We supply job shops that cut flat sheet every day and round tube several times a week, and they have floor space for one machine only.
We need a fibre laser cutting machine that does both jobs.

1. Volume: 120 machines a year.
2. Sheet: 3000 x 1500 mm, up to 600 kg a sheet, cut with 1.5 kW of laser power.
3. Loading: the next sheet is loaded while one is being cut. The change takes no more than 20 s. Nobody lifts a sheet over an edge higher than 900 mm.
4. Tube: round, 20 to 160 mm diameter, up to 6 m long and 100 kg, turned at 60 rpm or more. Sheet and tube need not be cut at the same time.
5. Speed: the cutting head travels at 90 m/min along and across the sheet, and reaches that speed within 0.5 s.
6. Accuracy: the head is positioned to within 0.1 mm over any 1 m.
7. Floor: 5.5 x 11 m while cutting, not counting the room to empty scrap. The whole machine weighs no more than 7.5 t.
8. Upkeep: scrap comes out at the front. Whatever the beam wears away under the sheet is changed by one operator without tools.
9. Controls: at the front, adjustable by hand to the operator's position, and clear of the scrap's way out.
10. Supplies on site: 400 V three-phase, 32 A; nitrogen at 16 bar, oxygen, and air at 6 bar; cooling water from the customer's chiller; a fume extractor with a 200 mm duct at the rear. The machine draws no more than 12 kW, without chiller and extractor.
11. Safety: the machine stands open in a cell that the customer fences and screens against laser light. Emergency stops are needed at the controls, the loading end and the tube side. The cell's door contact must join the same circuit.

---

**Move the head, not the sheet**

A 600 kg sheet on a 300 kg carrier needs 900 x 3 = 2,700 N to reach 1.5 m/s in 0.5 s, and its bed would be twice as long. A gantry with its carriage comes to about 220 kg (estimate) and needs 660 N. The gantry moves.

**One head for two jobs**

Sheet and tube are never cut together, so one laser and head can serve both. A tube bed behind the sheet bed would make the machine over 13 m long. It goes alongside, on the left, with the tube axis 1,630 mm from the middle of the sheet and 740 mm high, level with the sheet support.

The beam therefore overhangs its left saddle. With a 50 kg carriage 650 mm outside the column it bends 490 x 650² x 2,650 / (3 x 70,000 x 45 x 10⁶) = 0.06 mm. A 200 x 200 x 6 steel tube would weigh about 120 kg; the 6063 extrusion weighs 87 kg and brings its own pads for rails and rack. At 120 beams, some 400 m a year, a die is reasonable.

**Two pallets that pass each other**

Two pallets at different cutting heights would add 150 mm to the head's stroke. A lift table needs a second drive. Instead, one pallet runs level and the other dips 150 mm beneath it: 120 mm of pallet height and 30 mm of clearance. Both present their slat tips at 740 mm.

The dipping pallet's four legs ride on bent 40 mm S355 bars, which shed slag. Front and rear legs have gauges of their own, or the front wheels would meet the rear legs' ramps. On the 20° ramps a loaded pallet needs 900 x 9.81 x tan 20° = 3.2 kN. One endless chain tows both pallets in opposite directions, driven by a 2.2 kW worm gearmotor good for 5.5 kN. The chain pulls at one side, which puts about 3.2 x 0.82 / 2.12 = 1.2 kN sideways on the wheels; their grooves take it. Even with half the loaded weight at mid-joist, the 80 x 40 x 5 joist sees 4,415 x 1,460 / 4 / 12,700 = 127 MPa, against 235 MPa yield.

The 44 slats a pallet are laser-cut from 3 mm steel, weigh just under 2 kg each and stand loose in slotted combs.

**Driving the gantry**

A 32 mm ball screw nearly 4 m long whirls below 500 rpm; with a 20 mm lead it would have to turn at 4,500. Helical racks have no such limit. Each side has its own 1 kW servo, 5:1 reducer and 200 mm-a-turn pinion, because the head works outside the left saddle and a one-sided drive would skew the beam. The pair gives 2 x 3.2 x 5 / 0.0318 = 1,005 N, about 950 N after losses and three times that at peak. The 750 W carriage drive gives 355 N where 50 x 3 = 150 N is needed.

The head lift has a 400 W servo on a 10 mm lead screw, with a brake because it would fall without current. It gives 700 N for a head of roughly 10 kg.

At 100 m/min the gantry holds 220 x 1.667² / 2 = 306 J. Peak braking over the 110 mm behind the limit switch takes 2,850 x 0.11 = 313 J, so little is spare for the switch's delay; the buffers take what that leaves. The carriage has only 30 mm: braking takes 32 J of its 69 J, and two 25 J buffers take the rest.

**Holding and feeding the tube**

The rear chuck grips the tail and pushes the tube through a fixed front chuck with roller jaws. A single chuck would leave the cut end of a 6 m tube hanging free. Both chucks turn in step through 32:1. A 160 mm tube of 100 kg has at most 100 x 0.08² = 0.64 kg m², and the rear chuck with its spindle, ring and gear about 1.7. Reaching 60 rpm in 0.5 s takes some 29 N m; each drive gives 68 N m.

The rear chuck runs in a crossed roller ring, which carries thrust and tilt in 40 mm of length. Its carriage travels 7,380 mm, so it can back clear of a 6 m tube. Two air-lifted rollers carry the tube between the chucks and fold below the deck as the carriage comes.

**Straight rails on welded beds**

At this volume the beds are sawn S235 tube and laser-cut plate, welded. Welding pulls them out of line, so the rail seats carry 5 mm of stock and are milled and drilled after stress relief. The beam's pads are finished the same way. Saddles are welded from 6061 and milled afterwards; carriage plates are milled from 6061. Each rack reducer on the saddles and the chuck carriage can shift in a seat 1 mm oversize to set the tooth mesh.

Most covers are laser-cut, folded and powder coated. The rear chuck's gear and both chuck pinions are C45, turned and hobbed. The console arm's elbow is sand-cast A356, since a 90 mm deep tube cannot be bent to a 60 mm centre radius.

Rails, racks, servos, reducers, chucks, cutting head and laser source are bought.

**Scrap, fumes and the operator's place**

Hoppers drop scrap into three drawers, bolted end to end, that roll out under the fascia. A 200 mm duct draws fumes along the bed and leaves at the rear. Screen and keyboard stand on a swing arm whose post stays more than 200 mm clear of the drawers.

**Leads that move**

Fibre, hoses and wires pass through a carrier beside the bed, one behind the beam and an arch over the hood. The carrier behind the beam bends at 150 mm, so the source comes with a fibre rated for that in motion. The rear chuck has a carrier between the beds. Leads from the cabinet to the beds cross the floor behind the scrap drawers, away from the cut.

**Building and servicing it**

Cutting bed, loading station and tube bed are finished separately. The station is bolted to the cutting bed; pallets and chain go in next, then gantry, carriage and head, covers, and the scrap drawers. The tube bed is then bolted on and gets its chucks, set in line with a test bar; console and cabinet come last. With the head lowered, nozzle and cover-glass drawers are reached from its front, below the hood.

**Check against the brief**

- Volume: the processes suit 120 a year.
- Sheet area: met. Travel between switches is 3,040 mm lengthwise. Crosswise the nozzle passes the right edge of a centred sheet by only 3 mm, so sheets are best laid slightly left.
- Sheet mass and laser power: met by calculation, 600 kg and 1.5 kW.
- Sheet change: 4,240 / 280 = 15 s plus about 1 s for the locking pin; the final creep is to be timed against 20 s.
- Loading edge: met, 782 mm.
- Loading during the cut: the second pallet is free for it, but the loader stands in the open cell. The buyer must be asked to run the laser screen between bed and station, with a gate for the pallets that stays shut during the cut.
- Tube: met for length, mass and 160 mm diameter; 80 rpm. Each raised support lifts 2,900 x 90 / 345 = 757 N of the tube's 981 N. The jaws of both chucks close by 73 mm, to a radius of 82 - 73 = 9 mm, so 1 mm of stroke is left to grip a 20 mm tube. With 72 mm none would be left, and with 74 mm the jaws' tips would run into each other. The grip at 20 mm is to be tested.
- Speed: met by calculation, 100 m/min, with 660 N needed of 950 N. With the head at the sheet's left edge the left motor takes about 0.7 of that, which is nearly all of its rated 475 N; friction comes on top, out of the threefold peak.
- Accuracy: not shown. Rack error, tooth play and heat are to be added up against 0.1 mm over 1 m, and the head is to be tested.
- Floor: met for sheet, about 4.8 x 10 m with the console turned out. Missed for tube pieces longer than about 2.8 m, which reach out at the front beyond the 11 m. The longest, 5.6 m, needs 2.8 m more: can the buyer keep that free, or are shorter pieces enough? Mass: about 6.5 t, an estimate to be weighed.
- Scrap: met, in drawers 76 mm high under the fascia's edge at 85 mm. Wear parts: met for the slats, which lift out by hand. The combs, 40 mm below the sheet, are welded in, so their wear is to be tested. If the beam wears them the need is missed, and they must become loose pieces too.
- Controls: met; in front of the fascia the arm swings 40° and the desk turns 120° by hand.
- Supplies: met. Laser at 5 kW, all servos at 5.4 kW and the 24 V supply at 0.24 kW make 10.6 kW, which leaves 1.4 kW of the 12 kW for losses, and the pallets move only when the laser is off. The fume duct projects 60 mm at the rear, since 10 mm would be too short to clamp a 200 mm duct on.
- Stops: met, with five buttons in one loop, at the console, the cabinet, the chuck housing and both rear corners of the loading station. The cell's contact joins it at free terminals of the safety relay. The laser goes off at once, and drive torque 0.5 s later.

Weak spots, open until the change named is made or, where none is named, the buyer agrees:
- Tipped parts must be cleared before an exchange, because the 30 mm between pallets also has to pass the sheet's thickness.
- The beam clears the chuck housing by 4 mm, to be gauged once the beds are joined.
- At least 425 mm of each tube's tail cannot be cut.
- Tube pieces longer than the 520 mm offcut cart need support in front, or up to 93 kg drops at the last cut. Two bought pipe stands with 90° ball heads, which let the tube turn and slide, therefore come with the machine; the model leaves them out. Each carries 100 kg. With the tube's axis at 740 mm, the bottom of its V must adjust at least from 740 - 80 x 1.41 = 627 mm for 160 mm tube to 740 - 10 x 1.41 = 726 mm for 20 mm tube. The operator rolls the cart away and sets them on either side of the piece's middle; nothing stops the cut if that is forgotten. A switch on each stand must therefore release the last cut; the model has none yet.
- Three jaws do not centre square tube.
- The dip bars are unhardened and will wear; their life is to be worked out, or they must be hardened.
- If gantry power fails at full speed, the four buffers absorb only 100 J of the 306 J: missed. Shock absorbers must replace them and the carriage's, with a fifth spare because the masses are estimates: 1.2 x 0.7 x 306 = 257 J for the left pair, the right pair alike, and 1.2 x 69 = 83 J for the carriage's. All need end stops recalculated for their force, and the gantry's must hold them higher, to meet the saddle feet squarely. The front bellows are 320 mm long where the buffers begin and fold to 300 mm, which leaves 20 mm of stroke. Shock absorbers that begin there too put at least 257 / 0.02 = 12.9 kN on each gantry stop. Longer ones that begin 30 mm sooner, in the 110 mm behind the switch, would put at least 257 / 0.05 = 5.1 kN on it. Their length is still to be chosen, and the stop's thickness, screws and seat are still to be worked out for the force.
- The first elbow casting should be sectioned to check for shrinkage.

The model below doesn't have the shock absorbers and their end stops yet. Its release waits for them, for the other open points above and for the buyer's answer on floor length.

design.py (build123d, millimetres) builds the pieces and their assembly, and ends with product, the parts list, where each made piece names the folder of its shop programs. Its other words: bodies: what moves as one, the first standing still; joins: how the copies of a body hold; joints: a tree, each at 0 in the pose drawn; stops: copies that meet at the end of a range; loops: pins that close a linkage; couples: gears, screws, belts and cables; followers: pushed along until they touch; cables: drawn only; order: each copy with the way it comes from, and how far; show: about six seconds of the product at work; slings: cloth or cord fast to two bodies; carries: the load of its use; yearly: how many are made in a year; spec: the ratings, loads, sizes and flows of such a product; drives: what moves each axis; tools: tool points with their payload. Part 1 of 7:

FILE: design.py
"""Open gantry fibre laser cutter for 3000 x 1500 sheet and 6 m tube, with exchanging pallets, console and cabinet."""
from contextlib import contextmanager
from math import acos, asin, atan2, cos, degrees, hypot, pi, radians, sin, tan

from build123d import *


# ---- Sizes. x runs to the right from the middle of the sheet bed, y back from the fascia, z up from the floor.
SIDES = (-1, 1)
SKIN = 2  # sheet of the covers
SEAT_STOCK = 5  # on the seats of rails, racks, guide blocks and beam; it is milled off after welding or extruding
CLEAR = {3: 3.4, 4: 4.5, 5: 5.5, 6: 6.6, 8: 9, 10: 11, 12: 13.5, 16: 17}
PITCH = {3: 0.5, 4: 0.7, 5: 0.8, 6: 1, 8: 1.25, 10: 1.5, 12: 1.75, 16: 2, 24: 3}
RIVET_NUT_D, BUSH_D, ARM_BUSH_D = 7, 14, 22  # holes for M5 rivet nuts and cable bushes
BUTTON_D = 22.3  # hole for a 22 mm button, IEC 60947-5-1

# Cutting bed; sections are (width, height, wall)
BED_Y, BED_INNER, BED_TOP = (200, 5260), 860, 730
TOP_BEAM, SILL, BED_POST, CROSS_TUBE = (200, 200, 10), (160, 150, 8), (120, 150, 8), (150, 150, 8)
SILL_Z = (90, 240)
BAY = 1060
BAYS_Y = [300, *[940 + BAY * k for k in range(5)]]
BEAM_UNDER, BED_OUTER, SILL_OUTER = BED_TOP - TOP_BEAM[1], BED_INNER + TOP_BEAM[0], BED_INNER + SILL[0]
SIDE_PLATE_T, SKIRT_Z = 6, 60
RECESS_X = SILL_OUTER + SIDE_PLATE_T
BED_FEET_X, BED_FEET_Y = 960, (280, 1500, 2450, 3750, 4700, 5170)
SPANNER_WAY = (160, 20)  # notch in the skirt at the feet's lock nuts
FOOT_D, FOOT_H, LOW_FOOT_H, FOOT_PLATE_T = 140, 55, 30, 15
LEVELLING, STEM_WAY_D = 30, 26  # spare thread of a foot, and its hole in the sill
HEAD_PLATE_T, JOINT_PLATE_T = 12, 15
JOINT_BOLTS = [(1035, z) for z in (290, 390, 490)]
FLANK_X, STRIP, STRIP_Z = 1088, (30, 70, 3), 725
FLANK_Z, FLANK_LEG, FLANK_R = (490, 690), 140, 100
BATTEN, BATTEN_Z, FLANK_SCREW_PITCH = (26, 80, 3), 610, 1000
POST_Y, POST_X, POST_TOP, POST_CHAMFER, POST_WALL_T = (4700, 5260), 1112, 842, 32, 4
FLANK_LENGTH = (POST_Y[0] - BED_Y[0]) / 2  # two sheets a side
DUCT_D, DUCT_WALL, DUCT_Y = 200, 3, (420, 5275, 8150)  # 200 exhaust spigot, 60 long for the extractor's duct and its clamp
TRAY, TRAY_X, TRAY_Z, TRAY_Y, TAIL_R, TAIL_DROP = (160, 60, 3), 1175, 430, (335, 4100, 4500), 80, 320
CABLE_HOLE_D, LANE_X, LOOM_Y, BED_EARTH = 30, 830, 3990, (400, BAYS_Y[4])  # cable ways
TRAY_BRACKETS_Y = (420, 1700, 2900, 4000)
HOPPER_DEPTH, HOPPER_SLOPES, HOPPER_LIP = 120, (120, 170), 30
DRAWER, DRAWERS, DRAWER_Y, DRAWER_Z, DRAWER_PULL = (1500, 1135), 3, 450, (14, 76), (160, 330)
DRAWER_WHEEL_D, DRAWER_WHEELS_Y, DRAWER_BOLTS = 60, (-450, 450), [(-600, 50), (600, 50)]
TRACK_COVER_X, TRACK_COVER_GAP, BED_COVERS, STATION_COVERS = 788, 12, 6, 4

# Fascia
FASCIA_W, FASCIA_Z, FASCIA_R = 2200, (85, 840), 100
PANEL_W, PANEL_Z, PANEL_R, BORDER = 1550, 415, 90, 20
PANEL_STUDS = [(x, z) for x in (-700, 0, 700) for z in (470, 700)]
FASCIA_BOLTS = [(815, 300), (815, 560)]

# Loading station
STATION_Y, STATION_X, STATION_Z, STATION_CHAMFER, STATION_RIM = (5290, 8088), 1100, (160, 782), 37, 900
STATION_BEAM, STATION_SILL, STATION_CROSS, STATION_CAP = (120, 120, 5), (120, 80, 5), (120, 80, 8), (80, 50, 3)
STATION_LEGS_Y, STATION_CROSS_Y = (6020, 6970, 7920), (6240, 7300, 8028)
STATION_SCREWS_Z, REAR_SCREWS_X = (340, 590), (-750, -250, 250, 750)
STATION_BUTTONS = [(-1040, 650), (1040, 650)]  # stop buttons
UPPER_TRIM = [(6830, 740), (8088, 740), (8088, 635), (7030, 635)]
LOWER_TRIM = [(5262, 160), (6400, 160), (6190, 300), (5262, 300)]
UPPER_TRIM_SCREWS, LOWER_TRIM_SCREWS, TRIM_T = [(7150, 690), (8030, 690)], [(5340, 230), (6160, 230)], 4

# Pallets and their exchange
PALLET_W, PALLET_L, PALLET_Y, PALLET_Z, PALLET_TRAVEL = 1560, 3500, 2000, 620, 4 * BAY
PALLET_TUBE, PALLET_JOIST, PALLET_LEG = (50, 80, 5), (80, 40, 5), (50, 60, 5)
SLATS, SLAT_PITCH, SLAT_T, SLAT_H, SLAT_SEAT, TEETH, TOOTH_PITCH, TOOTH_H = 44, 76, 3, 65, 55, 31, 50, 22
COMB_T, COMB_PITCH, COMB_UNDER, SLAT_PLAY = 6, 600, 15, 0.6
WHEEL_D, WHEELS_Y, WHEEL_OFFSET, FLANGE_PLAY, SLEEVE_D = 80, (-1500, -500, 500, 1500), 20, 2, 25
GROOVE_R, DIP_WHEEL_W, DIP_LUG = 21, 36, (30, 50, 25)
SHOT_PIN_D, SHOT_PIN_STROKE, SHOT_PIN_SCREWS = 20, 40, [(-38, 0), (38, 0)]  # locks the pallet under the gantry
DIP, DIP_ANGLE, DIP_BAR, DIP_BEND, DIP_CREST, DIP_OVERRUN = 150, 20, 40, 120, 35, 130
LEGS = [(475, -BAY), (615, BAY)]  # the front legs run on a narrower gauge than the rear ones
DIP_GAUGES = [x + PALLET_LEG[0] / 2 + WHEEL_OFFSET + DIP_BAR / 2 for x, _ in LEGS]
DIP_LUG_X = -(DIP_BAR + DIP_LUG[0]) / 2
DIP_SCREWS_X = [x + DIP_LUG_X for x in DIP_GAUGES]
DIP_TRACKS_Y = [PALLET_Y + y + PALLET_TRAVEL / 2 for _, y in LEGS]
DIP_WHEEL_Z, DIP_STAND_Y = SILL_Z[1] + DIP_BAR + DIP + WHEEL_D / 2, PALLET_TRAVEL / 2 + 30
TRACK, TRACK_Y = (60, 60, 8), (400, 5275, 7900)
BUMPER_BAR, BUMPER_X = (30, 100, 4), 400
CHAIN_X, CHAIN_Z, CHAIN_Y, CHAIN_W, CHAIN_H = 820, 488, (620, 7700), 22, 16  # ISO 606 12B
SPROCKET_TEETH, SPROCKET_R = 19, 58
TOW_X, TOW_Y, TOW_BAR, TOW_SCREWS = 796, 910, (30, 80, 4), [(y, z) for y in (-52, 52) for z in (-15, 15)]
LINK_HALF, SLIDER_H, SLIDER_WAY, KEEPER_T = 62, 50, (TOW_BAR[0] + 2 * FLANGE_PLAY, TOW_BAR[1] + 1), 12
CHAIN_GUIDE, CHAIN_GUIDE_X, CHAIN_GUIDE_Y, GUIDE_POST = (65, 42, 5), 842, (2800, TRACK_Y[1], 7340), (40, 40, 4)
JACK_X, JACK_Y = 863, (60, 80)  # the screw that tensions the chain
IDLER_SHOULDER_D, IDLER_WASHER = 60, (40, 6)  # both bridge the tensioner's slot
CHAIN_PLATE_X, GEARMOTOR_SCREWS = (875, 887), [(y, z) for y in (-55, 55) for z in (-55, 55)]

# Ball rails (HG series): rail width, height, screw; block width, length, height over all, hole spacing across and along
RAILS = {25: (23, 22, 6, 48, 84, 40, 35, 35), 20: (20, 17.5, 5, 44, 77, 30, 32, 36), 15: (15, 15, 4, 34, 61, 28, 26, 26)}
BLOCK_THREAD, BLOCK_SINK = {25: 8, 20: 6, 15: 5}, {20: 5.4, 15: 8.4}  # depth of the threads, and of the counterbores over them
BLOCK_SEAL = 9  # the seal at each end of a block's steel body
LONG_RAIL, X_RAIL, Z_RAIL, RAIL_SINK = 3980, 2800, 460, {25: 9, 20: 8.5, 15: 5}
RAIL_HOLE = {25: 7, 20: 6, 15: 4.5}  # the HG series' own screw holes
RAIL_PITCH = 120  # every second hole of the 60 pitch
LONG_HOLES, X_HOLES = [RAIL_PITCH * k for k in range(-16, 17)], [RAIL_PITCH * k for k in range(-11, 12)]
LONG_RACK_HOLES, X_RACK_HOLES, Z_HOLES = LONG_HOLES[::2], X_HOLES[::2], (-210, -90, 30, 150, 210)
RACK_W, RACK_H, RACK_SINK, RACK_MODULE, PINION_TEETH, PINION_LEAD = 20, 24, 7, 2, 30, 200  # helical
RACK_TO_PINION, MESH_PLAY = PINION_LEAD / (2 * pi) + 1.25 * RACK_MODULE + RACK_W / 2, 1  # a reducer shifts in its seat to set the backlash
STOP, STOP_W, STOP_BUFFERS, STOP_SCREWS = (75, 55, 9), 90, [(-20, 42), (20, 42)], [(-16, -36), (16, -36)]
BUFFER_D, BUFFER_L, BUFFER_GIVE, SWITCH_Z, SWITCH_GAP = 25, 20, 10, (-38, 16), 4
RUN_OUT = {"Y": 110, "X": 30, "Z": 8, "U": 25, "pallets": 40}  # an axis runs past its limit switch this far before its stop
SWITCH_TAB, TAB_HOLE, SWITCH_FLAG = (105, 38, 6), (85, 23), (60, 40, 6)

# Servos (frame, pilot, bolt circle, shaft, shaft length, screw) and reducers
FRAME_80, FRAME_60 = (80, 70, 90, 19, 35, 6), (60, 50, 70, 14, 30, 5)  # standard servo faces
SERVO_L = {1000: 130, 750: 110, 400: 150}  # by watts
REDUCER_FLANGE, REDUCER_PILOT, REDUCER_PCD, REDUCER_SHAFT, REDUCER_REACH = 110, 80, 130, 20, 60
ONE_STAGE, TWO_STAGES, FLANGE_T, KEY_RISE = 100, 120, 10, 2.8

# Gantry (Y)
Y_RANGE, Y_MIDDLE, Y_RAIL_X, Y_RACK_X = (-1680, 1580), 2400, 905, 1044
Y_SEAT, Y_SEAT_X, SEAT_L, Y_STOP_X, Y_SWITCH_X = (190, 20), 965, 4000, 975, 952
Y_SEAT_TOP = BED_TOP + Y_SEAT[1]
SADDLE_X, SADDLE_Y, SADDLE_Z = 967, 2450, Y_SEAT_TOP + RAILS[25][5]
SADDLE_FOOT, SADDLE_BLOCKS, Y_DRIVE_Y = (234, 490, 24), 195, 170
COLUMN, COLUMN_X, SADDLE_HEAD = (100, 150, 8), 1000, (130, 265, 20)
SADDLE_BOLTS = [(x, y) for x in (-45, 0, 45) for y in (-105, 105)]
COVER, COVER_Z, COVER_SCREWS_Y, LID_L = (238, 500), (765, 1088), (100, 170), 214
Y_STOP_Y = (Y_RANGE[1] - Y_RANGE[0] + SADDLE_FOOT[1]) / 2 + BUFFER_L
Y_SWITCH_Y = Y_STOP_Y - BUFFER_L - RUN_OUT["Y"]
BELLOWS, BELLOWS_Z, PLEATS, PLEAT_DEPTH, BELLOWS_SCREWS_X = (216, 2000, 80), 760, 50, 9, (-60, 60)

# Beam; its section is drawn from its lower front edge
BEAM_X, BEAM_Y, BEAM_Z, BEAM_L = -477, 2215, 1090, 3300
BEAM_DEPTH, BEAM_H, BEAM_STEP, BEAM_GROOVE = 265, 200, 175, 25
BEAM_SECTION = [(0, 0), (BEAM_DEPTH, 0), (BEAM_DEPTH, BEAM_STEP), (125, BEAM_STEP), (125, BEAM_H), (50, BEAM_H), (0, 145), (0, 135), (BEAM_GROOVE, 105), (BEAM_GROOVE, 40), (0, 40)]
BEAM_VOIDS = [[(6, 12), (55, 12), (61, 6), (119, 6), (119, 194), (53, 194), (7, 142), (7, 137), (37, 104), (37, 34), (6, 34)],
              [(125, 6), (204, 6), (210, 12), (251, 12), (125, 154)], [(259, 13), (259, 163), (126, 163)]]
FRONT_RAIL_Z, TOP_RAIL_Y, X_RACK_Y, X_STOP_Y = 72, 160, 253, 213
RAIL_PAD, RACK_PAD, SADDLE_PAD = 30, 20, 50  # widths of the extruded pads from which the seats are milled
BEAM_END_SCREWS = [(31, 72), (30, 6), (232, 6), (190, 169)]
CAP_W, CAP_T, CAP_Y, CAP_Z, CAP_CHAMFER = 125, 3, (-55, 315), (-55, 250), (85, 72)
SHELF_ANGLE, SHELF_L, SHELF_Z, SHELF_SCREWS = (180, 50, 3), 3000, 5, [(480 * k, 38) for k in range(-3, 4)]
SHELF_HOLE_D = 6.6  # wide for M5, so that the whole row meets the beam's threads

# Carriage (X), drawn from the same edge
X_RANGE, CARRIAGE_X, CARRIAGE_W, CARRIAGE_T, X_BLOCKS = (-1717, 803), -20, 276, 20, (-90, 90)
FRONT_PLATE_Y, TOP_PLATE_Z = BEAM_GROOVE - RAILS[20][5], BEAM_STEP + RAILS[20][5]
TOP_PLATE_END, MOTOR_PLATE_T, CORNER_SCREWS_X = 360, 12, (-115, -45, 45, 115)
X_STOP_X = (X_RANGE[1] - X_RANGE[0] + CARRIAGE_W) / 2 + BUFFER_L
X_SWITCH_X, X_SWITCH_WAY_Z = X_STOP_X - BUFFER_L - RUN_OUT["X"], 120
HOOD_W, HOOD_Y, HOOD_SEAM, HOOD_Z, HOOD_CHAMFER, HOOD_TAIL_Z = 280, (-285, 440), -165, (-150, 505), (90, 65), 170
HOOD_SCREWS, NOSE_SCREWS = [(-15, 30), (-15, 150), (125, 215), (325, 215)], [(-150, z) for z in (-100, 180, 460)]
DIAMOND, DIAMOND_Z, NOSE_SEAM = (224, 452), 120, (387, 389)
SLEEVE_X, SLEEVE_PATH = 380, [(297, 180), (297, 236), (35, 236), (-40, 172), (-40, -48), (-20, -48)]
ARCH, ARCH_R, ARCH_RISE, ARCH_EARS, ARCH_RIBS = (80, 56), 178, 64, 52, 4
ARCH_END_Z, ARCH_TAIL, ARCH_FOOT_H, ARCH_BRACKET_SCREWS = 215, 208, 40, [(-55, 71), (55, 71)]

# Head lift (Z), drawn from the same edge
Z_RANGE, HEAD_Y, NOZZLE_Z, FOCUS = (-70, 245), -170, -300, 10  # the nozzle can follow the work to 12 under the tips of new slats
Z_BASE_Y, Z_BASE_W, Z_BASE_Z = FRONT_PLATE_Y - 2 * CARRIAGE_T, 200, (-140, 325)
Z_BASE_SCREWS = [(x, z) for x in (-88, 88) for z in (25, 125, 180)]
Z_RAIL_X, Z_RAIL_Z, Z_BLOCKS_Z = (-55, 55), 92, (-35, 45)
SCREW_Y, SCREW_LEAD, SCREW_FLAT, BEARING_BOLTS_X = Z_BASE_Y - 25, 10, 4.5, (-23, 23)  # BK12 and BF12 blocks
FIXED_BLOCK_Z, FREE_BLOCK_Z, COUPLING_Z = (258, 283), (-140, -120), (290, 320)
SLIDE_W, SLIDE_Y, SLIDE_Z, SLIDE_CHANNEL = 150, (-102, Z_BASE_Y - RAILS[15][5]), (-63, 80), 72
NUT_BLOCK, NUT_BLOCK_Z, NUT_D, NUT_SCREWS_X = (56, 40), (-50, -5), 28, (-19, 19)  # SFU1610 nut
NUT_BLOCK_SCREWS = [(x, z) for x in (-21, 21) for z in (-41, -22)]
Z_MOTOR_SCREWS_X = (-62, -42, 42, 62)
Z_SWITCH, Z_SWITCH_X, Z_SWITCH_SCREWS = (22, 16, 28), 87, [(2, -8), (2, 8)]
HEAD_SCREWS = [(x, z) for x in Z_RAIL_X for z in Z_BLOCKS_Z]
HEAD_Z, LENS_Z, FOCUS_LENS_Z, DRAWERS_Z, SOCKET_Z, GAS_WAY_Z = (110, 400), 300, 220, (135, 170), 440, 100  # from the nozzle's tip

# Cable carriers: (width, height), bend radius, place of the bend's centre. A bend moves half as far as its axis, so each straight run is half of the travel that shortens it, and a spare.
SPARE_RUN, END_LINK = 10, 24
Y_UPPER, Y_LOWER = (abs(end) / 2 + SPARE_RUN for end in Y_RANGE)
X_UPPER, X_LOWER = (abs(end) / 2 + SPARE_RUN for end in X_RANGE)  # the upper run is longer, for the head to reach the tube
Y_CARRIER, Y_LOOP_R, Y_LOOP_Y = (130, 50), 240, 2330
X_CARRIER, X_LOOP_R, X_LOOP_X, X_CARRIER_Y = (96, 50), 150, -HOOD_W / 2 - END_LINK - X_UPPER, 380
U_CARRIER, U_LOOP_R, U_LOOP_Y, U_CARRIER_X = (52, 36), 180, 1400, 479
CARRIER_WALL = 3
Y_RUN, X_RUN, U_RUN = (1150, 3830), (-1480, 1020), (1060, 8760)

# Tube bed, drawn from its own middle plane
TUBE_X, TUBE_Y, TUBE_HALF, TUBE_TOP, RUNNER_Y = -1630, (880, 8880), 412, 490, 536
TUBE_BEAM, TUBE_SILL, TUBE_POST, TUBE_SILL_Z = (180, 120, 5), (160, 120, 5), (120, 120, 5), (65, 185)
TUBE_FRAMES_Y = (960, 2100, 3310, 4600, 5910, 7350, 8800)
CHEEK_T, CHEEK_TOP, CHEEK_EDGE, CHEEK_SEAMS = 3, 520, (35, 30, 2), (3200, 6040)
CHEEK_TOE, CHEEK_KNEE, CHEEK_BROW = 530, 225, 830
TUBE_PANEL_Z, TUBE_PANEL_T, TUBE_BATTEN, TUBE_PANEL_NOSE = (75, 415), 1.5, (20, 100, 2), (600, 190, 845)
TUBE_BATTEN_L, TUBE_BATTENS_Y, TUBE_SCREWS_Y = 2200, (2000, 4620, 7460), (-1050, 0, 1050)
TUBE_END, TUBE_WALL_T, TUBE_WALL_TOP = (846, 40, 680), 6, 540
DECK_HALF, DECK_T, OPENING, OPENING_Y, SUPPORTS_Y = 234, 3, (340, 600), 370, (TUBE_FRAMES_Y[2], TUBE_FRAMES_Y[4])
DECK_SCREWS = [(side * 150, y + side * 30) for y in TUBE_FRAMES_Y for side in SIDES]
U_SEAT, U_SEAT_X, U_RAIL_X, U_RACK_X = (136, 15), 304, 250, 356
U_WAY_X, U_WAYS_Y = 335, (1300, 8460)  # cable ways through the left seat and beam
U_SEAT_TOP = TUBE_TOP + U_SEAT[1]
TIES_Y, GUTTER_ARMS_Y, TIE_W, TIE_T, TIE_BOLTS, GUTTER = (1200, 2700, 4200), (5400, 6900, 8400), 120, 6, [(-35, 160), (35, 160)], (70, 30, 3)

# Tube supports: (y, z) from the frame that carries them
ARM_PIVOT, ARM_CRANK, ARM_ROLLER, CYLINDER_FOOT, STROKE = (110, 430), (160, 320), (560, 430), (-110, 240), 75
PIN_D, FORK_W, STAND_W, LUG_T, EYE_W, PISTON_D, BARREL_HALF = 16, 140, 126, 6, 30, 80, 48

# Chuck carriage (U) and rear chuck (W), parked inside the housing
CHUCK_Z, CHUCK_BASE, CHUCK_BASE_Y, U_BLOCKS_Y, U_DRIVE_Y = 740, (560, 25), (1112, 1480), (1156, 1435), 1342
CHUCK_BASE_TOP = U_SEAT_TOP + RAILS[25][5] + CHUCK_BASE[1]
U_TRAVEL, U_BUFFER_X = TUBE_Y[1] - BUFFER_L - CHUCK_BASE_Y[1], 200
U_CARRIER_SCREWS = [(U_CARRIER_X - 14, 1465), (U_CARRIER_X + 14, 1465)]
U_UPPER, U_LOWER = U_CARRIER_SCREWS[0][1] - END_LINK / 2 - U_LOOP_Y, U_TRAVEL / 2 + SPARE_RUN
PEDESTAL_Y, PEDESTAL_HALF, PEDESTAL_SHOULDER, PEDESTAL_CROWN, GUSSET_X = (1310, 1330), 202, 150, (70, 338), 197
PEDESTAL_FOOT, GUARD_L, GUARD_SEAM, GUARD_SCREWS_Z = CHUCK_BASE_TOP - CHUCK_Z, 80, 125, (-80, 100)
RING, RING_Y, RING_PCD, RING_HOLES = (210, 380, 40), 1273, (240, 350), 16  # crossed roller ring RU297, for M12
PEDESTAL_BORE, RING_SEAT_D, RING_SEAT = 300, RING[1] + 0.04, RING_Y + RING[2] - PEDESTAL_Y[0]
CHUCK_D, CHUCK_Y, CHUCK_BORE, SPINDLE_FLANGE, JAW_OPEN, JAW_STROKE = 380, 1150, 170, (280, 20), 82, 73  # the jaws close to 18, where their tips nearly meet
JAW_TURNS, JAW_HEEL, PISTON_DEEP = (-90, 30, 150), (JAW_OPEN + 82, JAW_OPEN + 100), {"rear": 45, "front": 21}
GEAR_MODULE, GEAR_TEETH, GEAR_Y, GEAR_W, GEAR_PCD, GEAR_RECESS, BACKLASH = 3, (110, 55), 1340, 30, 190, 5, 0.05
PINION_HUB, GEAR_SEAT_D, AIR_COLLAR_D = (50, 4), RING[0] + 0.05, 310
GEAR_CENTRES = GEAR_MODULE * sum(GEAR_TEETH) / 2
W_DRIVE_Z = CHUCK_Z + GEAR_CENTRES

# Chuck housing and front chuck (V), fixed to the tube bed
HOUSING_BASE_W, HOUSING_BASE_Y, HOUSING_RIM = 776, (880, 1270), (8, 6)
HOUSING_W, HOUSING_Y, HOUSING_TOP, HOUSING_CHAMFER, THROAT_D, THROAT_L = 744, (900, 1245), 1086, 176, 230, 56
HOUSING_LUGS_Y, HOUSING_SCREW_Z, BACK_SCREWS = (950, 1180), CHUCK_BASE_TOP + 18, [(1230, 640), (1230, 860)]
DOORWAY, HOUSING_BUTTON = [(296, 880), (120, 1056)], (-333, 780)  # the rear chuck's way in, and the stop button beside it
RISERS = [(x, y) for x in (-310, 310) for y in (950, 1235)]
FRONT_CHUCK_Y, FRONT_PEDESTAL_Y, FRONT_SPIGOT_D, FRONT_PCD, FRONT_NECK_D = 1000, (1068, 1088), 270, 296, 220
JAW_ROLLER = (36, 32, 12)  # diameter, length, pin

# Offcut cart
CART_Y, CART_L, CART_Z, CART_HALF, CART_RIM = 610, 520, (64, 287), (175, 220), 22
CART_WHEELS = [(x, y) for x in (-120, 120) for y in (-225, 190)]
HITCH, HANDLE_L, HANDLE_D, HANDLE_DROOP, GRIP, HUB_D, REST_D, REST_AT = (-305, 207), 875, 20, 5, (25, 160), 30, 16, 35

# Console; the arm is drawn from its pivot
PIVOT, ARM_REACH, ARM_Z, ARM_TUBE, ARM_TUBE_R = (1280, 560), 1260, 180, (70, 90, 4), 20
KNUCKLE_D, KNUCKLE_Z, KNUCKLE_FLAT, KNUCKLE_FLOOR, JOURNAL_D, CABLE_WAY = 110, (122, 232), 42, 170, 50, 25
BEARING_Z, BEARING_L, CHAMBER_D, BRACKET_Z, WASHER = (234, 384), 60, 74, 335, (70, 2)
WALL_PLATE, WALL_PAD_T, WALL_BOLTS = (160, 12), 15, [(y, z) for y in (-60, 60) for z in (-60, 60)]
ELBOW, ELBOW_R, ELBOW_LEG, ELBOW_SCREWS = (82, 102, 9), 60, 70, [(x, z) for x in (-11, 11) for z in (8, 52)]
COLLAR_D, COLLAR_Z, SPIGOT_L = 100, (930, 1010), 48
SWING, SWIVEL, STOP_PIN_R, SWING_PIN_D, STOP_PIN_D = (-10, 30), (-60, 60), 42, 12, 8
PIVOT_BUSH, CAP_SCREW_Z = (55, 20), BEARING_Z[1] - 11
DESK, DESK_Z, DESK_PCD, NECK, NECK_SCREWS = (685, 200, 10), 1046, 84, (130, 8), [(-45, 80), (45, 80)]
DESK_BUTTON = (315, 70)  # the operator's stop button
MONITOR, MONITOR_FOOT, MONITOR_LEAN = (485, 670, 45), (210, 1104), 25
VESA = [(x, 335 + y) for x in (-50, 50) for y in (-50, 50)]  # VESA 100

# Cabinet, drawn from its own middle
CABINET_AT, CABINET, CABINET_Z, CABINET_R, FLOOR_T = (2270, 485), (690, 1000), (85, 1755), 100, 4
DOOR_W, DOOR_Z, BROW_Z, DOOR_GAP, MULLION_W = 870, (160, 1670), 1425, 2, 36
LEAF_W, LEAF_Y = (DOOR_W - MULLION_W) / 2, (DOOR_W + MULLION_W) / 4  # a door is drawn from its own middle
UPRIGHT, UPRIGHT_L, UPRIGHT_SCREWS, UPRIGHT_SCREW_Y = (30, 90, 2), 1560, (-500, 0, 500), 421
UPRIGHT_Z = CABINET_Z[0] + FLOOR_T + UPRIGHT_L / 2
CASTERS = [(x, y) for x in (-250, 250) for y in (-410, 410)]
TOWER_AT, TOWER_D, LAMP_H = (-243, -275), 70, 30
HINGES_Z, LOCK_AT, STIFFENERS_Y = (400, 1400), (55 - LEAF_W / 2, 1000), (-90, 140)
SOURCE, SOURCE_SCREWS = (440, 700, 180), [(x, y) for x in (-232, 232) for y in (-330, 210)]
FANS, FAN_SCREWS, STOP_BUTTON_AT, OUTLET, OUTLET_Z = [(-130, 1250), (130, 1250)], [(-52.5, -52.5), (52.5, 52.5)], (-230, 1050), (360, 50), 150
RESET_AT, MAIN_SWITCH_AT, INTAKE_Z, FILTER, FILTER_SCREWS = (-150, 1050), (160, 1050), 460, (440, 250), [(x, z) for x in (-208, 208) for z in (-100, 100)]
BOARD, BOARD_AT, BOARD_HOLES = (180, 100), (-40, 1000), [(x, y) for x in (-85, 0, 85) for y in (-30, 30)]
BOARD_EDGE, BOARD_INPUTS = 43, [13 * (k - 5.5) for k in range(12)]
BOARD_OUTPUTS = {"supply": -72, "fans": -60, "monitor": -48, "brake": -36, "gas": -19, "air": 19, "lamps": 50}
EARTHS = {name: (380, 560 - 35 * k) for k, name in enumerate(("mains", "bed", "tube bed", "back", "door", "rear door", "floor"))}  # a screw for each earth lead
FLOOR_EARTH, BACK_EARTH, DOOR_EARTH, TUBE_EARTH = (275, 350), (260, 800), (STIFFENERS_Y[1], 600), (150, 240)
DOOR_LOOP = (-200, DOOR_EARTH[0], 300)  # a door's earth lead hangs down to here, with slack for its whole swing
TRUNK_Y, TIE_BAR_Z = 390, (290, 320)
MAINS_AT, MAINS_SCREWS = (160, 900), [(-30, -30), (30, 30)]
SERVICES = {name: (60 * k - 240, 700) for k, name in enumerate(("source in", "source out", "water in", "water out", "air", "nitrogen", "oxygen"))}
# Switchgear on the mounting plate: (width, height, depth), places (y, z)
GEAR = {"Servo drive": ((55, 160, 170), [(-340 + 80 * k, 1260) for k in range(7)]), "Inverter": ((100, 160, 160), [(260, 1260)]),
        "Main breaker": ((72, 90, 75), [(320, 1500)]), "Contactor": ((55, 90, 95), [(220, 1500), (140, 1500)]), "Line filter": ((60, 110, 60), [(50, 1500)]),
        "Power supply": ((65, 120, 115), [(-40, 1500)]), "Safety relay": ((90, 100, 110), [(-150, 1500)]), "Branch breaker": ((54, 90, 75), [(-250 - 60 * k, 1500) for k in range(3)]),
        "Computer": ((180, 220, 80), [(-290, 980)]), "Height controller": ((110, 130, 50), [(170, 1000)]),
        "Gas valves": ((160, 80, 70), [(250, 700)]), "Air valves": ((200, 80, 60), [(0, 700)])}


STEEL, S355, SHEET, GALVANISED, C45 = "mild steel S235", "structural steel S355", "steel DC01", "galvanised steel DX51D", "steel C45"
ALU, ALU_SHEET, ALU_PROFILE, ALU_CAST, ACETAL = "aluminium 6061-T6", "aluminium 5052-H32", "aluminium 6063-T6", "aluminium A356", "acetal (POM)"
BLUE, NAVY, WHITE, GREY, BLACK = "#8db0fc paint", "#4a55a8 paint", "#ececee paint", "#58585a paint", "#2a2a2c paint"

# ---- Features. A sketch across "X" is drawn in (y, z), across "Y" in (x, z), across "Z" in (x, y).
CUT = Mode.SUBTRACT
WAYS = {"X": (1, 0, 0), "Y": (0, 1, 0), "Z": (0, 0, 1)}


def across(axis, at):
    return {"X": Plane.YZ.offset(at), "Y": Plane.XZ.offset(-at), "Z": Plane.XY.offset(at)}[axis]


def grid(us, vs):
    return [(u, v) for u in us for v in vs]


def both(half, middle=0):
    return (middle - half, middle + half)


def row(first, pitch, count):
    return [first + pitch * k for k in range(count)]


def spread(pitch, count, middle=0):
    return row(middle - pitch * (count - 1) / 2, pitch, count)


def circle_of(diameter, count, first=0, centre=(0, 0)):
    turns = [radians(first + 360 * k / count) for k in range(count)]
    return [(centre[0] + diameter / 2 * cos(a), centre[1] + diameter / 2 * sin(a)) for a in turns]


def oblong(us, vs, r=0):
    return [(us[0], vs[0], r), (us[1], vs[0], r), (us[1], vs[1], r), (us[0], vs[1], r)]


def symmetric(half):
    """An outline from its right half."""
    return [*half, *[(-p[0], *p[1:]) for p in half[::-1]]]


def outline(plane, corners):
    """A sketch through corners (u, v) or (u, v, radius)."""
    with BuildSketch(plane) as sketch:
        area = sum(p[0] * q[1] - q[0] * p[1] for p, q in zip(corners, [*corners[1:], corners[0]]))
        Polygon(*[p[:2] for p in (corners if area > 0 else corners[::-1])], align=None)
        for radius in sorted({p[2] for p in corners if len(p) > 2 and p[2]}):
            round_ones = [p for p in corners if p[2:] == (radius,)]
            fillet([v for v in sketch.vertices() if any(hypot(v.X - p[0], v.Y - p[1]) < 0.001 for p in round_ones)], radius)
    return sketch.sketch


def prism(axis, span, corners, mode=Mode.ADD):
    extrude(outline(across(axis, min(span)), corners), abs(span[1] - span[0]), dir=WAYS[axis], mode=mode)


def block(xs, ys, zs, mode=Mode.ADD):
    prism("Z", zs, oblong(xs, ys), mode)


def rods(axis, span, diameter, centres=((0, 0),), mode=Mode.ADD):
    with BuildSketch(across(axis, min(span))) as sketch:
        with Locations(*centres):
            Circle(diameter / 2)
    extrude(sketch.sketch, abs(span[1] - span[0]), dir=WAYS[axis], mode=mode)


def holes(axis, span, diameter, centres=((0, 0),)):
    rods(axis, span, diameter, centres, CUT)


def pads(axis, span, size, centres, mode=Mode.ADD):
    with BuildSketch(across(axis, min(span))) as sketch:
        with Locations(*centres):
            Rectangle(*size)
    extrude(sketch.sketch, abs(span[1] - span[0]), dir=WAYS[axis], mode=mode)


def box_tube(axis, span, section, centre=(0, 0), radius=None):
    width, height, wall = section
    radius = radius or 1.5 * wall
    with BuildSketch(across(axis, min(span))) as sketch:
        with Locations(centre):
            RectangleRounded(width, height, radius)
            RectangleRounded(width - 2 * wall, height - 2 * wall, radius - wall, mode=CUT)
    extrude(sketch.sketch, abs(span[1] - span[0]), dir=WAYS[axis])


def folded(axis, span, path, t):
    """Bent sheet: the metal lies left of the path. A corner's third number is its inside radius, else that is t (1.5 t from 4 mm)."""
    points = [Vector(*p[:2]) for p in path]
    lefts = [Vector(0, 0, 1).cross(b - a).normalized() for a, b in zip(points, points[1:])]
    near, far = [], []
    for p, given, n1, n2 in zip(points, path, [lefts[0], *lefts], [*lefts, lefts[-1]]):
        q, turn = p + (n1 + n2) * t / (1 + n1.dot(n2)), n1.cross(n2).Z
        inside = given[2] if len(given) > 2 else t if t < 4 else 1.5 * t
        near.append((p.X, p.Y, (inside + t * (turn > 0)) * (abs(turn) > 0.001)))
        far.append((q.X, q.Y, (inside + t * (turn < 0)) * (abs(turn) > 0.001)))
    prism(axis, span, near + far[::-1])


def turned(profile, mode=Mode.ADD):
    """A body of revolution about z, from (radius, z) corners."""
    revolve(outline(Plane.XZ, profile), Axis.Z, mode=mode)


def middle(span):
    return (span[0] + span[1]) / 2


def length(span):
    return span[1] - span[0]


def moved(points, u=0, v=0):
    return [(p[0] + u, p[1] + v, *p[2:]) for p in points]


def mirrored(points):
    return [(side * u, v) for side in SIDES for u, v in points]


def angle_section(width, height, wall):
    return [(0, 0), (width, 0), (width, wall), (wall, wall), (wall, height), (0, height)]


def channel_section(width, height, wall):
    return symmetric([(width / 2, 0), (width / 2, height), (width / 2 - wall, height), (width / 2 - wall, wall)])


def counterbored(axis, span, size, centres, depth=None):
    """Holes for cap screws whose heads sink in at span[0]."""
    depth = (depth or size + 1) * (1 if span[1] > span[0] else -1)
    holes(axis, span, CLEAR[size], centres)
    holes(axis, (span[0], span[0] + depth), {4: 8, 5: 9.5, 6: 11, 8: 14.5, 12: 20}[size], centres)


def hexagon(span, flats, mode=Mode.ADD):
    prism("Z", span, circle_of(flats / cos(radians(30)), 6), mode)


def key_width(diameter):
    return 5 if diameter <= 17 else 6 if diameter <= 22 else 10


def keyed(span, diameter, mode=Mode.ADD, play=0):
    """A shaft along z with its DIN 6885 key, or the bore with its keyway."""
    rods("Z", span, diameter - play, mode=mode)
    block((0, diameter / 2 + KEY_RISE - 6 * play), both((key_width(diameter) - play) / 2), span, mode)


def spur_teeth(span, module, teeth):
    """Involute teeth of 20 degrees, one of them on +x."""
    pitch_r = module * teeth / 2
    roll = lambda r: tan(a := acos(min(pitch_r * cos(radians(20)) / r, 1))) - a
    half = lambda r: (pi * module / 2 - BACKLASH) / (2 * pitch_r) + roll(pitch_r) - roll(r)
    radii = (pitch_r - 1.25 * module, pitch_r, pitch_r + module)
    flank = lambda k, side: [(r * cos(a := 2 * pi * k / teeth + side * half(r)), r * sin(a)) for r in radii]
    edges = []
    for k in range(teeth):
        up, down = flank(k, -1), flank(k, 1)
        edges += [Edge.make_three_point_arc(*up), Edge.make_line(up[2], down[2]), Edge.make_three_point_arc(*down[::-1]), Edge.make_line(down[0], flank(k + 1, -1)[0])]
    extrude(Pos(0, 0, span[0]) * Face(Wire(edges)), length(span), dir=WAYS["Z"])


# ---- The parts list: each piece's function enters it
PIECES = {}


def entered(entry):
    def enter(function):
        folder = function.__name__.removeprefix("make_")
        PIECES[folder.replace("_", " ").capitalize()] = entry if "bought" in entry else {"folder": folder, **entry}
        return function
    return enter


def made(material, finish, **more):
    return entered({"material": material, "finish": finish, **more})


def bought(name, finish, grams, threads=(), **more):
    return entered({"bought": name, "finish": finish, "grams": grams, **({"threads": list(threads)} if threads else {}), **more})


def threads(axis, span, size, centres=((0, 0),), male=False, pitch=None):
    ends = lambda at, p: list(across(axis, at).from_local_coords(p))
    return [{"male": male, "d": size, "pitch": pitch or PITCH[size], "from": ends(span[0], p), "to": ends(span[1], p)} for p in centres]


# ---- Cutting bed


@made(STEEL, WHITE)
def make_bed_beam():
    with BuildPart() as part:
        box_tube("Y", (0, length(BED_Y)), TOP_BEAM)
        holes("Z", both(TOP_BEAM[1]), CABLE_HOLE_D, grid([0], both(Y_SWITCH_Y, Y_MIDDLE - BED_Y[0])))
    return part.part


@made(STEEL, WHITE)
def make_bed_sill():
    with BuildPart() as part:
        box_tube("Y", (0, length(BED_Y)), SILL)
        holes("Z", (-SILL[1], 0), STEM_WAY_D, moved(grid(both(BED_FEET_X - BED_INNER - SILL[0] / 2), BED_FEET_Y), v=-BED_Y[0]))
        for span, d in (((0, SILL[1]), CABLE_HOLE_D), ((-SILL[1], 0), BUSH_D)):
            holes("Z", span, d, grid([0], both(Y_SWITCH_Y, Y_MIDDLE - BED_Y[0])))
    return part.part


@made(STEEL, GREY)
def make_bed_post():
    with BuildPart() as part:
        box_tube("Z", (0, BEAM_UNDER - SILL_Z[1]), BED_POST)
    return part.part


@made(STEEL, GREY)
def make_bed_cross_tube():
    with BuildPart() as part:
        box_tube("X", both(BED_INNER), CROSS_TUBE)
        holes("Z", (0, CROSS_TUBE[1]), 8, [*mirrored(grid(DIP_SCREWS_X, [0])), (BED_EARTH[0], 0)])
    return part.part


@made(STEEL, WHITE)
def make_bed_side_plate():
    with BuildPart() as part:
        block(both(SIDE_PLATE_T / 2), (0, FLANK_LENGTH), (0, BEAM_UNDER - SKIRT_Z))
        for y in (0, BED_FEET_Y[1] - BED_Y[0], FLANK_LENGTH):
            prism("X", both(SIDE_PLATE_T), oblong(both(SPANNER_WAY[0] / 2, y), both(SPANNER_WAY[1]), 10), CUT)
    return part.part


@made(STEEL, GREY)
def make_bed_head_plate():
    with BuildPart() as part:
        prism("Y", both(HEAD_PLATE_T / 2), [(785, SILL_Z[0]), (1070, SILL_Z[0]), (1070, 830), (BED_INNER, 830), (785, BED_TOP)])
        holes("Y", both(HEAD_PLATE_T), CLEAR[8], FASCIA_BOLTS)
        holes("Y", both(HEAD_PLATE_T), CLEAR[5], moved(grid(BELLOWS_SCREWS_X, [BELLOWS[2] / 2]), SADDLE_X, BELLOWS_Z))
    return part.part


def joint_plate(bottom, hole):
    prism("Y", both(JOINT_PLATE_T / 2), oblong((BED_INNER, BED_OUTER + 10), (bottom, BED_TOP)))
    holes("Y", both(JOINT_PLATE_T), hole, JOINT_BOLTS)


@made(STEEL, GREY)
def make_bed_joint_plate():
    with BuildPart() as part:
        joint_plate(SILL_Z[0], 12)
    return part.part


@made(STEEL, GREY)
def make_station_joint_plate():
    with BuildPart() as part:
        joint_plate(STATION_Z[0], CLEAR[12])
    return part.part


@made(STEEL, WHITE, threads=threads("Z", (-FOOT_PLATE_T, 0), 24))
def make_foot_plate():
    with BuildPart() as part:
        prism("Z", (-FOOT_PLATE_T, 0), oblong(both(STATION_BEAM[0] / 2), both(STATION_BEAM[0] / 2), 8))
        holes("Z", (-FOOT_PLATE_T, 0), 24)
    return part.part


def foot(height, top):
    turned([(0, 0), (FOOT_D / 2, 0, 4), (FOOT_D / 2, height - 14, 6), (22, height - 12), (12, height - 12), (12, top + LEVELLING), (0, top + LEVELLING)])
    hexagon((height - 12, height), 36)


@bought("levelling foot M24, pad 140 x 55, 30 kN", WHITE, 3200, threads("Z", (FOOT_H, SILL_Z[0] + LEVELLING), 24, male=True), material="steel")
def make_levelling_foot():
    with BuildPart() as part:
        foot(FOOT_H, SILL_Z[0])
    return part.part


@bought("levelling foot M24, pad 140 x 30, 30 kN", GREY, 2200, threads("Z", (LOW_FOOT_H, TUBE_SILL_Z[0] + LEVELLING), 24, male=True), material="steel")
def make_low_levelling_foot():
    with BuildPart() as part:
        foot(LOW_FOOT_H, TUBE_SILL_Z[0])
    return part.part


def stop_screws(across_at, half):
    """Screws of the two end stops of an axis: (across it, along it)."""
    return [(across_at + u, side * (half - v)) for side in SIDES for u, v in STOP_SCREWS]


@made(STEEL, GREY)
def make_y_rail_seat():  # both seats are milled and drilled in one set-up, on the welded and stress-relieved bed
    with BuildPart() as part:
        block(both(Y_SEAT[0] / 2), both(SEAT_L / 2), (0, Y_SEAT[1]))
        holes("Z", (0, Y_SEAT[1]), 6, moved(grid([Y_RAIL_X], LONG_HOLES) + grid([Y_RACK_X], LONG_RACK_HOLES) + stop_screws(Y_STOP_X, Y_STOP_Y), -Y_SEAT_X))
        holes("Z", (0, Y_SEAT[1]), 12, grid([Y_SWITCH_X - Y_SEAT_X], both(Y_SWITCH_Y)))
    return part.part


@made(STEEL, WHITE)
def make_edge_strip():
    with BuildPart() as part:
        box_tube("Y", both(FLANK_LENGTH), STRIP)
    return part.part


FLANK_SCREWS = [y for side in SIDES for y in spread(FLANK_SCREW_PITCH, 3, side * FLANK_LENGTH / 2)]


@made(STEEL, WHITE)
def make_flank_batten():
    with BuildPart() as part:
        box_tube("Y", both(FLANK_LENGTH), BATTEN)
        holes("X", (0, BATTEN[0]), RIVET_NUT_D, grid(FLANK_SCREWS, [0]))
    return part.part


@made(SHEET, BLUE)
def make_front_flank():
    with BuildPart() as part:
        front, (low, high) = -FLANK_LENGTH, FLANK_Z
        prism("X", both(SKIN / 2), [(front, SILL_Z[0]), (front + FLANK_LEG, SILL_Z[0]), (front + FLANK_LEG, low, FLANK_R), (0, low), (0, high), (front, high)])
        holes("X", both(SKIN), CLEAR[5], grid(FLANK_SCREWS[:3], [BATTEN_Z]))
    return part.part


@made(SHEET, BLUE)
def make_rear_flank():
    with BuildPart() as part:
        back, (low, high) = FLANK_LENGTH, FLANK_Z
        prism("X", both(SKIN / 2), [(back, SILL_Z[0]), (back - FLANK_LEG, SILL_Z[0]), (back - FLANK_LEG, low, FLANK_R), (0, low), (0, high), (back, high)])
        holes("X", both(SKIN), CLEAR[5], grid(FLANK_SCREWS[3:], [BATTEN_Z]))
    return part.part


@made(STEEL, WHITE)
def make_post_wall():
    with BuildPart() as part:
        x, top = POST_X - SKIN, POST_TOP - SKIN
        prism("Y", both(POST_WALL_T / 2), [(SILL_OUTER, SKIRT_Z), (x, SKIRT_Z), (x, top - POST_CHAMFER), (x - POST_CHAMFER, top), (BED_INNER, top),
                                           (BED_INNER, BED_TOP), (BED_OUTER, BED_TOP), (BED_OUTER, BEAM_UNDER - 0.5), (SILL_OUTER, BEAM_UNDER - 0.5)])
        holes("Y", both(POST_WALL_T), CLEAR[5], moved(grid(BELLOWS_SCREWS_X, [BELLOWS[2] / 2]), SADDLE_X, BELLOWS_Z))
    return part.part


@made(SHEET, WHITE)
def make_post_cover():
    with BuildPart() as part:
        folded("Y", both(length(POST_Y) / 2), [(POST_X, SKIRT_Z), (POST_X, POST_TOP - POST_CHAMFER), (POST_X - POST_CHAMFER, POST_TOP), (BED_INNER, POST_TOP)], SKIN)
    return part.part


def hopper(bay, slope):
    """Two slopes between the cross tubes, with a mouth over the drawers."""
    half = (length(bay) - CROSS_TUBE[0]) / 2
    side = [(half - slope, 0, 40), (half, HOPPER_DEPTH)]
    folded("X", both(BED_INNER - 0.5), symmetric(side)[2:] + side, 3)
    prism("Z", both(5), oblong(both(DRAWER[0] / 2 - 10), both(half - slope - HOPPER_LIP), 10), CUT)


@made(STEEL, GREY)
def make_front_hopper():
    with BuildPart() as part:
        hopper(BAYS_Y[:2], HOPPER_SLOPES[0])
    return part.part


@made(STEEL, GREY)
def make_scrap_hopper():
    with BuildPart() as part:
        hopper(BAYS_Y[1:3], HOPPER_SLOPES[1])
    return part.part


@made(STEEL, GREY)
def make_scrap_drawer():  # three, bolted end to end, roll out under the fascia
    with BuildPart() as part:
        x, (low, high) = DRAWER[0] / 2, DRAWER_Z
        folded("Y", both(DRAWER[1] / 2), [(-x, high), (-x, low), (x, low), (x, high)], SKIN)
        holes("X", both(x), CLEAR[8], grid(DRAWER_WHEELS_Y, [DRAWER_WHEEL_D / 2]))
    return part.part


@made(STEEL, GREY)
def make_drawer_end():
    with BuildPart() as part:
        prism("Y", both(SKIN / 2), symmetric([(DRAWER[0] / 2 - SKIN, DRAWER_Z[0] + SKIN, SKIN), (DRAWER[0] / 2 - SKIN, DRAWER_Z[1])]))
        holes("Y", both(SKIN), CLEAR[8], DRAWER_BOLTS)
    return part.part

@made(STEEL, GREY)
def make_drawer_pull():
    with BuildPart() as part:
        half, reach = DRAWER_PULL[0] / 2, DRAWER_PULL[1]
        prism("Z", (-5, 0), symmetric([(half, 0), (half, -reach, 20)]))
        prism("Z", (-5, 0), oblong(both(half - 20), (20 - reach, 60 - reach), 15), CUT)
    return part.part


@bought("steel roller 60 x 14 on a sealed ball bearing, M8 stud", "steel", 280, threads("Z", (0, -12), 8, male=True), material="steel")
def make_drawer_roller():  # wheel and stud are drawn as one
    with BuildPart() as part:
        turned([(0, -12), (4, -12), (4, 0), (8, 0), (8, 3), (DRAWER_WHEEL_D / 2, 3), (DRAWER_WHEEL_D / 2, 17), (0, 17)])
    return part.part


def duct(span):
    rods("Y", (0, length(span)), DUCT_D)
    holes("Y", (0, length(span)), DUCT_D - 2 * DUCT_WALL)


@made(STEEL, GREY)
def make_fume_duct():
    with BuildPart() as part:
        duct(DUCT_Y[:2])
        holes("X", both(DUCT_D), 50, grid(row(200, 300, 11), [0]))
    return part.part


@made(STEEL, GREY)
def make_exhaust_duct():  # the tape over its joint with the fume duct is left out
    with BuildPart() as part:
        duct(DUCT_Y[1:])
    return part.part


@made(STEEL, GREY)
def make_duct_cap():
    with BuildPart() as part:
        rods("Y", (-DUCT_WALL, 0), DUCT_D)
    return part.part


@made(STEEL, WHITE)
def make_carrier_tray():
    with BuildPart() as part:
        prism("Y", TRAY_Y[:2], channel_section(*TRAY))
        holes("Z", (0, TRAY[2]), RIVET_NUT_D, run_screws(Y_RUN))
    return part.part


@made(STEEL, WHITE)
def make_tray_tail():  # the leads climb it from the floor
    with BuildPart() as part:
        folded("X", (-TRAY[0] / 2, TRAY[0] / 2 - TRAY[2]), [(TRAY_Y[1], 0), (TRAY_Y[2], 0, TAIL_R), (TRAY_Y[2], -TAIL_DROP)], TRAY[2])
    return part.part


@made(STEEL, WHITE)
def make_tail_cheek():
    with BuildPart() as part:
        (_, start, end), high = TRAY_Y, TRAY[1]
        prism("X", (-TRAY[2], 0), [(start, 0), (end, 0, TAIL_R), (end, -TAIL_DROP), (end + high, -TAIL_DROP), (end + high, high, TAIL_R + high), (start, high)])
    return part.part


@made(STEEL, WHITE)
def make_tray_bracket():
    with BuildPart() as part:
        reach = TRAY_X + TRAY[0] / 2 - RECESS_X - 10
        prism("Y", both(3), [(0, 0), (reach, 0), (reach, -30), (50, -30, 30), (50, -170, 10), (0, -170)])
        holes("Y", both(3), 14, [(28, -145)])
    return part.part


@made(STEEL, GREY)
def make_bumper_bar():
    with BuildPart() as part:
        box_tube("X", both(BED_INNER), BUMPER_BAR)
        holes("Y", (0, BUMPER_BAR[0]), 6, grid(both(BUMPER_X), [0]))
    return part.part


@made(STEEL, GREY)
def make_switch_tab():  # drawn from its switch, which looks along x
    with BuildPart() as part:
        (long, high, t), (along, up) = SWITCH_TAB, TAB_HOLE
        block((-t, 0), (-along, long - along), (-up, high - up))
        holes("X", (-t, 0), 12)
    return part.part


@made(STEEL, WHITE)
def make_console_pad():
    with BuildPart() as part:
        prism("X", (0, WALL_PAD_T), oblong(both(WALL_PLATE[0] / 2), both(WALL_PLATE[0] / 2), 10))
        holes("X", (0, WALL_PAD_T), 10, WALL_BOLTS)
    return part.part


@made(STEEL, WHITE)
def make_tie_pad():
    with BuildPart() as part:
        prism("X", (-WALL_PAD_T, 0), oblong(both(TIE_W / 2), both(30, TIE_BOLTS[0][1]), 5))
        holes("X", (-WALL_PAD_T, 0), 12, TIE_BOLTS)
    return part.part


# ---- Fascia


def fascia_path(inset, bottom=None):
    """From the top rear edge down the front, to that height or round to the bottom rear edge."""
    low, high, radius = FASCIA_Z[0] + inset, FASCIA_Z[1] - inset, FASCIA_R - SKIN - inset
    return [(BED_Y[0], high), (inset, high, radius), *([(inset, bottom)] if bottom else [(inset, low, radius), (BED_Y[0], low)])]


def panel_outline(margin):
    return oblong(both(PANEL_W / 2 + margin), (PANEL_Z - margin, 2 * FASCIA_Z[1]), PANEL_R + margin)


@made(SHEET, BLUE)
def make_fascia():
    with BuildPart() as part:
        folded("X", both(FASCIA_W / 2 - SKIN), fascia_path(0), SKIN)
        prism("Y", (0, BED_Y[0]), panel_outline(BORDER), CUT)
    return part.part


@made(SHEET, BLUE)
def make_fascia_cheek():
    with BuildPart() as part:
        prism("X", both(SKIN / 2), [(BED_Y[0], FASCIA_Z[1]), (0, FASCIA_Z[1], FASCIA_R), (0, FASCIA_Z[0], FASCIA_R), (BED_Y[0], FASCIA_Z[0])])
    return part.part


@made(SHEET, NAVY)
def make_fascia_backing():
    with BuildPart() as part:
        folded("X", both(PANEL_W / 2 + BORDER + 30), fascia_path(SKIN, PANEL_Z - BORDER - 30), SKIN)
        holes("Y", (0, 10), CLEAR[6], PANEL_STUDS)
    return part.part


@made(SHEET, WHITE)
def make_fascia_panel():
    with BuildPart() as part:
        folded("X", both(PANEL_W), fascia_path(0, FASCIA_Z[0]), SKIN)
        prism("Y", (-1, BED_Y[0] + 1), panel_outline(0), Mode.INTERSECT)
        holes("Y", (0, 10), 5, PANEL_STUDS)
    return part.part


@made(STEEL, BLUE)
def make_fascia_lug():
    with BuildPart() as part:
        prism("Y", both(3), oblong((790, FASCIA_W / 2 - SKIN), (270, 590)))
        holes("Y", both(3), 8, FASCIA_BOLTS)
    return part.part


# ---- Loading station
BED_COVER_L, STATION_COVER_L = (POST_Y[0] - TRACK_COVER_GAP - TRACK_Y[0]) // BED_COVERS, (TRACK_Y[2] - STATION_Y[0]) // STATION_COVERS
STATION_COVERS_Y, TRACK_COVER_SCREWS = row(STATION_Y[0] + STATION_COVER_L / 2, STATION_COVER_L, STATION_COVERS), grid([BED_INNER + 18], both(250))


@made(STEEL, GREY)
def make_station_beam():
    with BuildPart() as part:
        box_tube("Y", (0, length(STATION_Y)), STATION_BEAM)
        for y in STATION_COVERS_Y:
            holes("Z", (0, STATION_BEAM[1]), 5, mirrored(moved(TRACK_COVER_SCREWS, -BED_INNER - STATION_BEAM[0] / 2, y - STATION_Y[0])))
    return part.part


@made(STEEL, GREY)
def make_station_sill():
    with BuildPart() as part:
        box_tube("Y", (0, length(STATION_Y)), STATION_SILL)
    return part.part


@made(STEEL, WHITE)
def make_station_leg():
    with BuildPart() as part:
        box_tube("Z", (SILL_Z[0], BED_TOP), STATION_BEAM)
        holes("X", (0, STATION_BEAM[0]), 5, grid([0], STATION_SCREWS_Z))
    return part.part


@made(STEEL, GREY)
def make_station_cross_tube():
    with BuildPart() as part:
        box_tube("X", both(BED_INNER), STATION_CROSS)
        holes("Z", (0, STATION_CROSS[1]), 8, grid(both(DIP_SCREWS_X[1]), [0]))
        holes("Y", (0, STATION_CROSS[0]), 5, grid(REAR_SCREWS_X, [0]))
    return part.part


@made(STEEL, BLUE)
def make_station_cap():
    with BuildPart() as part:
        box_tube("X", both(STATION_RIM - 1), STATION_CAP)
        holes("Y", (0, STATION_CAP[0]), RIVET_NUT_D, grid(REAR_SCREWS_X, [0]))
    return part.part


STATION_EDGE = [(STATION_X + SKIN, STATION_Z[0]), (STATION_X + SKIN, STATION_Z[1] - STATION_CHAMFER, 16), (STATION_X + SKIN - STATION_CHAMFER, STATION_Z[1], 16)]
REAR_SCREWS = grid(REAR_SCREWS_X, (STATION_Z[0] + STATION_SILL[1] / 2, BED_TOP + STATION_CAP[1] / 2))


@made(SHEET, BLUE)
def make_right_station_skin():
    with BuildPart() as part:
        folded("Y", (POST_Y[1] + 2, STATION_Y[1]), [*STATION_EDGE, (STATION_RIM, STATION_Z[1])], SKIN)
        holes("X", both(5, STATION_X), CLEAR[5], grid(STATION_LEGS_Y, STATION_SCREWS_Z))
        holes("X", both(5, STATION_X), RIVET_NUT_D, UPPER_TRIM_SCREWS + LOWER_TRIM_SCREWS)
    return part.part


@made(SHEET, BLUE)
def make_left_station_skin():
    with BuildPart() as part:
        mirror(make_right_station_skin(), Plane.YZ)
    return part.part


@made(SHEET, BLUE)
def make_station_back():
    with BuildPart() as part:
        prism("Y", (0, SKIN), symmetric(STATION_EDGE))
        holes("Y", (0, SKIN), DUCT_D + 6, [(0, SILL_Z[1] + DUCT_D / 2)])
        holes("Y", (0, SKIN), CLEAR[5], REAR_SCREWS)
        holes("Y", (0, SKIN), BUTTON_D, STATION_BUTTONS)
    return part.part


@made(ALU_SHEET, WHITE)
def make_upper_trim():
    with BuildPart() as part:
        prism("X", both(TRIM_T / 2), [(*p, 3) for p in UPPER_TRIM])
        holes("X", both(TRIM_T), CLEAR[5], UPPER_TRIM_SCREWS)
    return part.part


@made(ALU_SHEET, WHITE)
def make_lower_trim():
    with BuildPart() as part:
        prism("X", both(TRIM_T / 2), [(*p, 3) for p in LOWER_TRIM])
        holes("X", both(TRIM_T), CLEAR[5], LOWER_TRIM_SCREWS)
    return part.part


# ---- Pallets, drawn from the middle of the frame's underside

PALLET_INNER = (PALLET_W / 2 - PALLET_TUBE[0], PALLET_L / 2 - PALLET_TUBE[0])


@made(STEEL, BLACK)
def make_level_pallet_side():
    with BuildPart() as part:
        box_tube("Y", both(PALLET_L / 2), PALLET_TUBE)
        holes("X", both(PALLET_TUBE[0]), SLEEVE_D, grid(WHEELS_Y, [0]))
    return part.part


@made(STEEL, BLACK)
def make_dipping_pallet_side():
    with BuildPart() as part:
        box_tube("Y", both(PALLET_L / 2), PALLET_TUBE)
    return part.part


@made(STEEL, BLACK)
def make_pallet_end():
    with BuildPart() as part:
        box_tube("X", both(PALLET_INNER[0]), PALLET_TUBE)
        holes("Z", (-PALLET_TUBE[1], 0), SHOT_PIN_D)
    return part.part


@made(STEEL, BLACK)
def make_pallet_joist():
    with BuildPart() as part:
        box_tube("X", both(PALLET_INNER[0]), PALLET_JOIST)
    return part.part
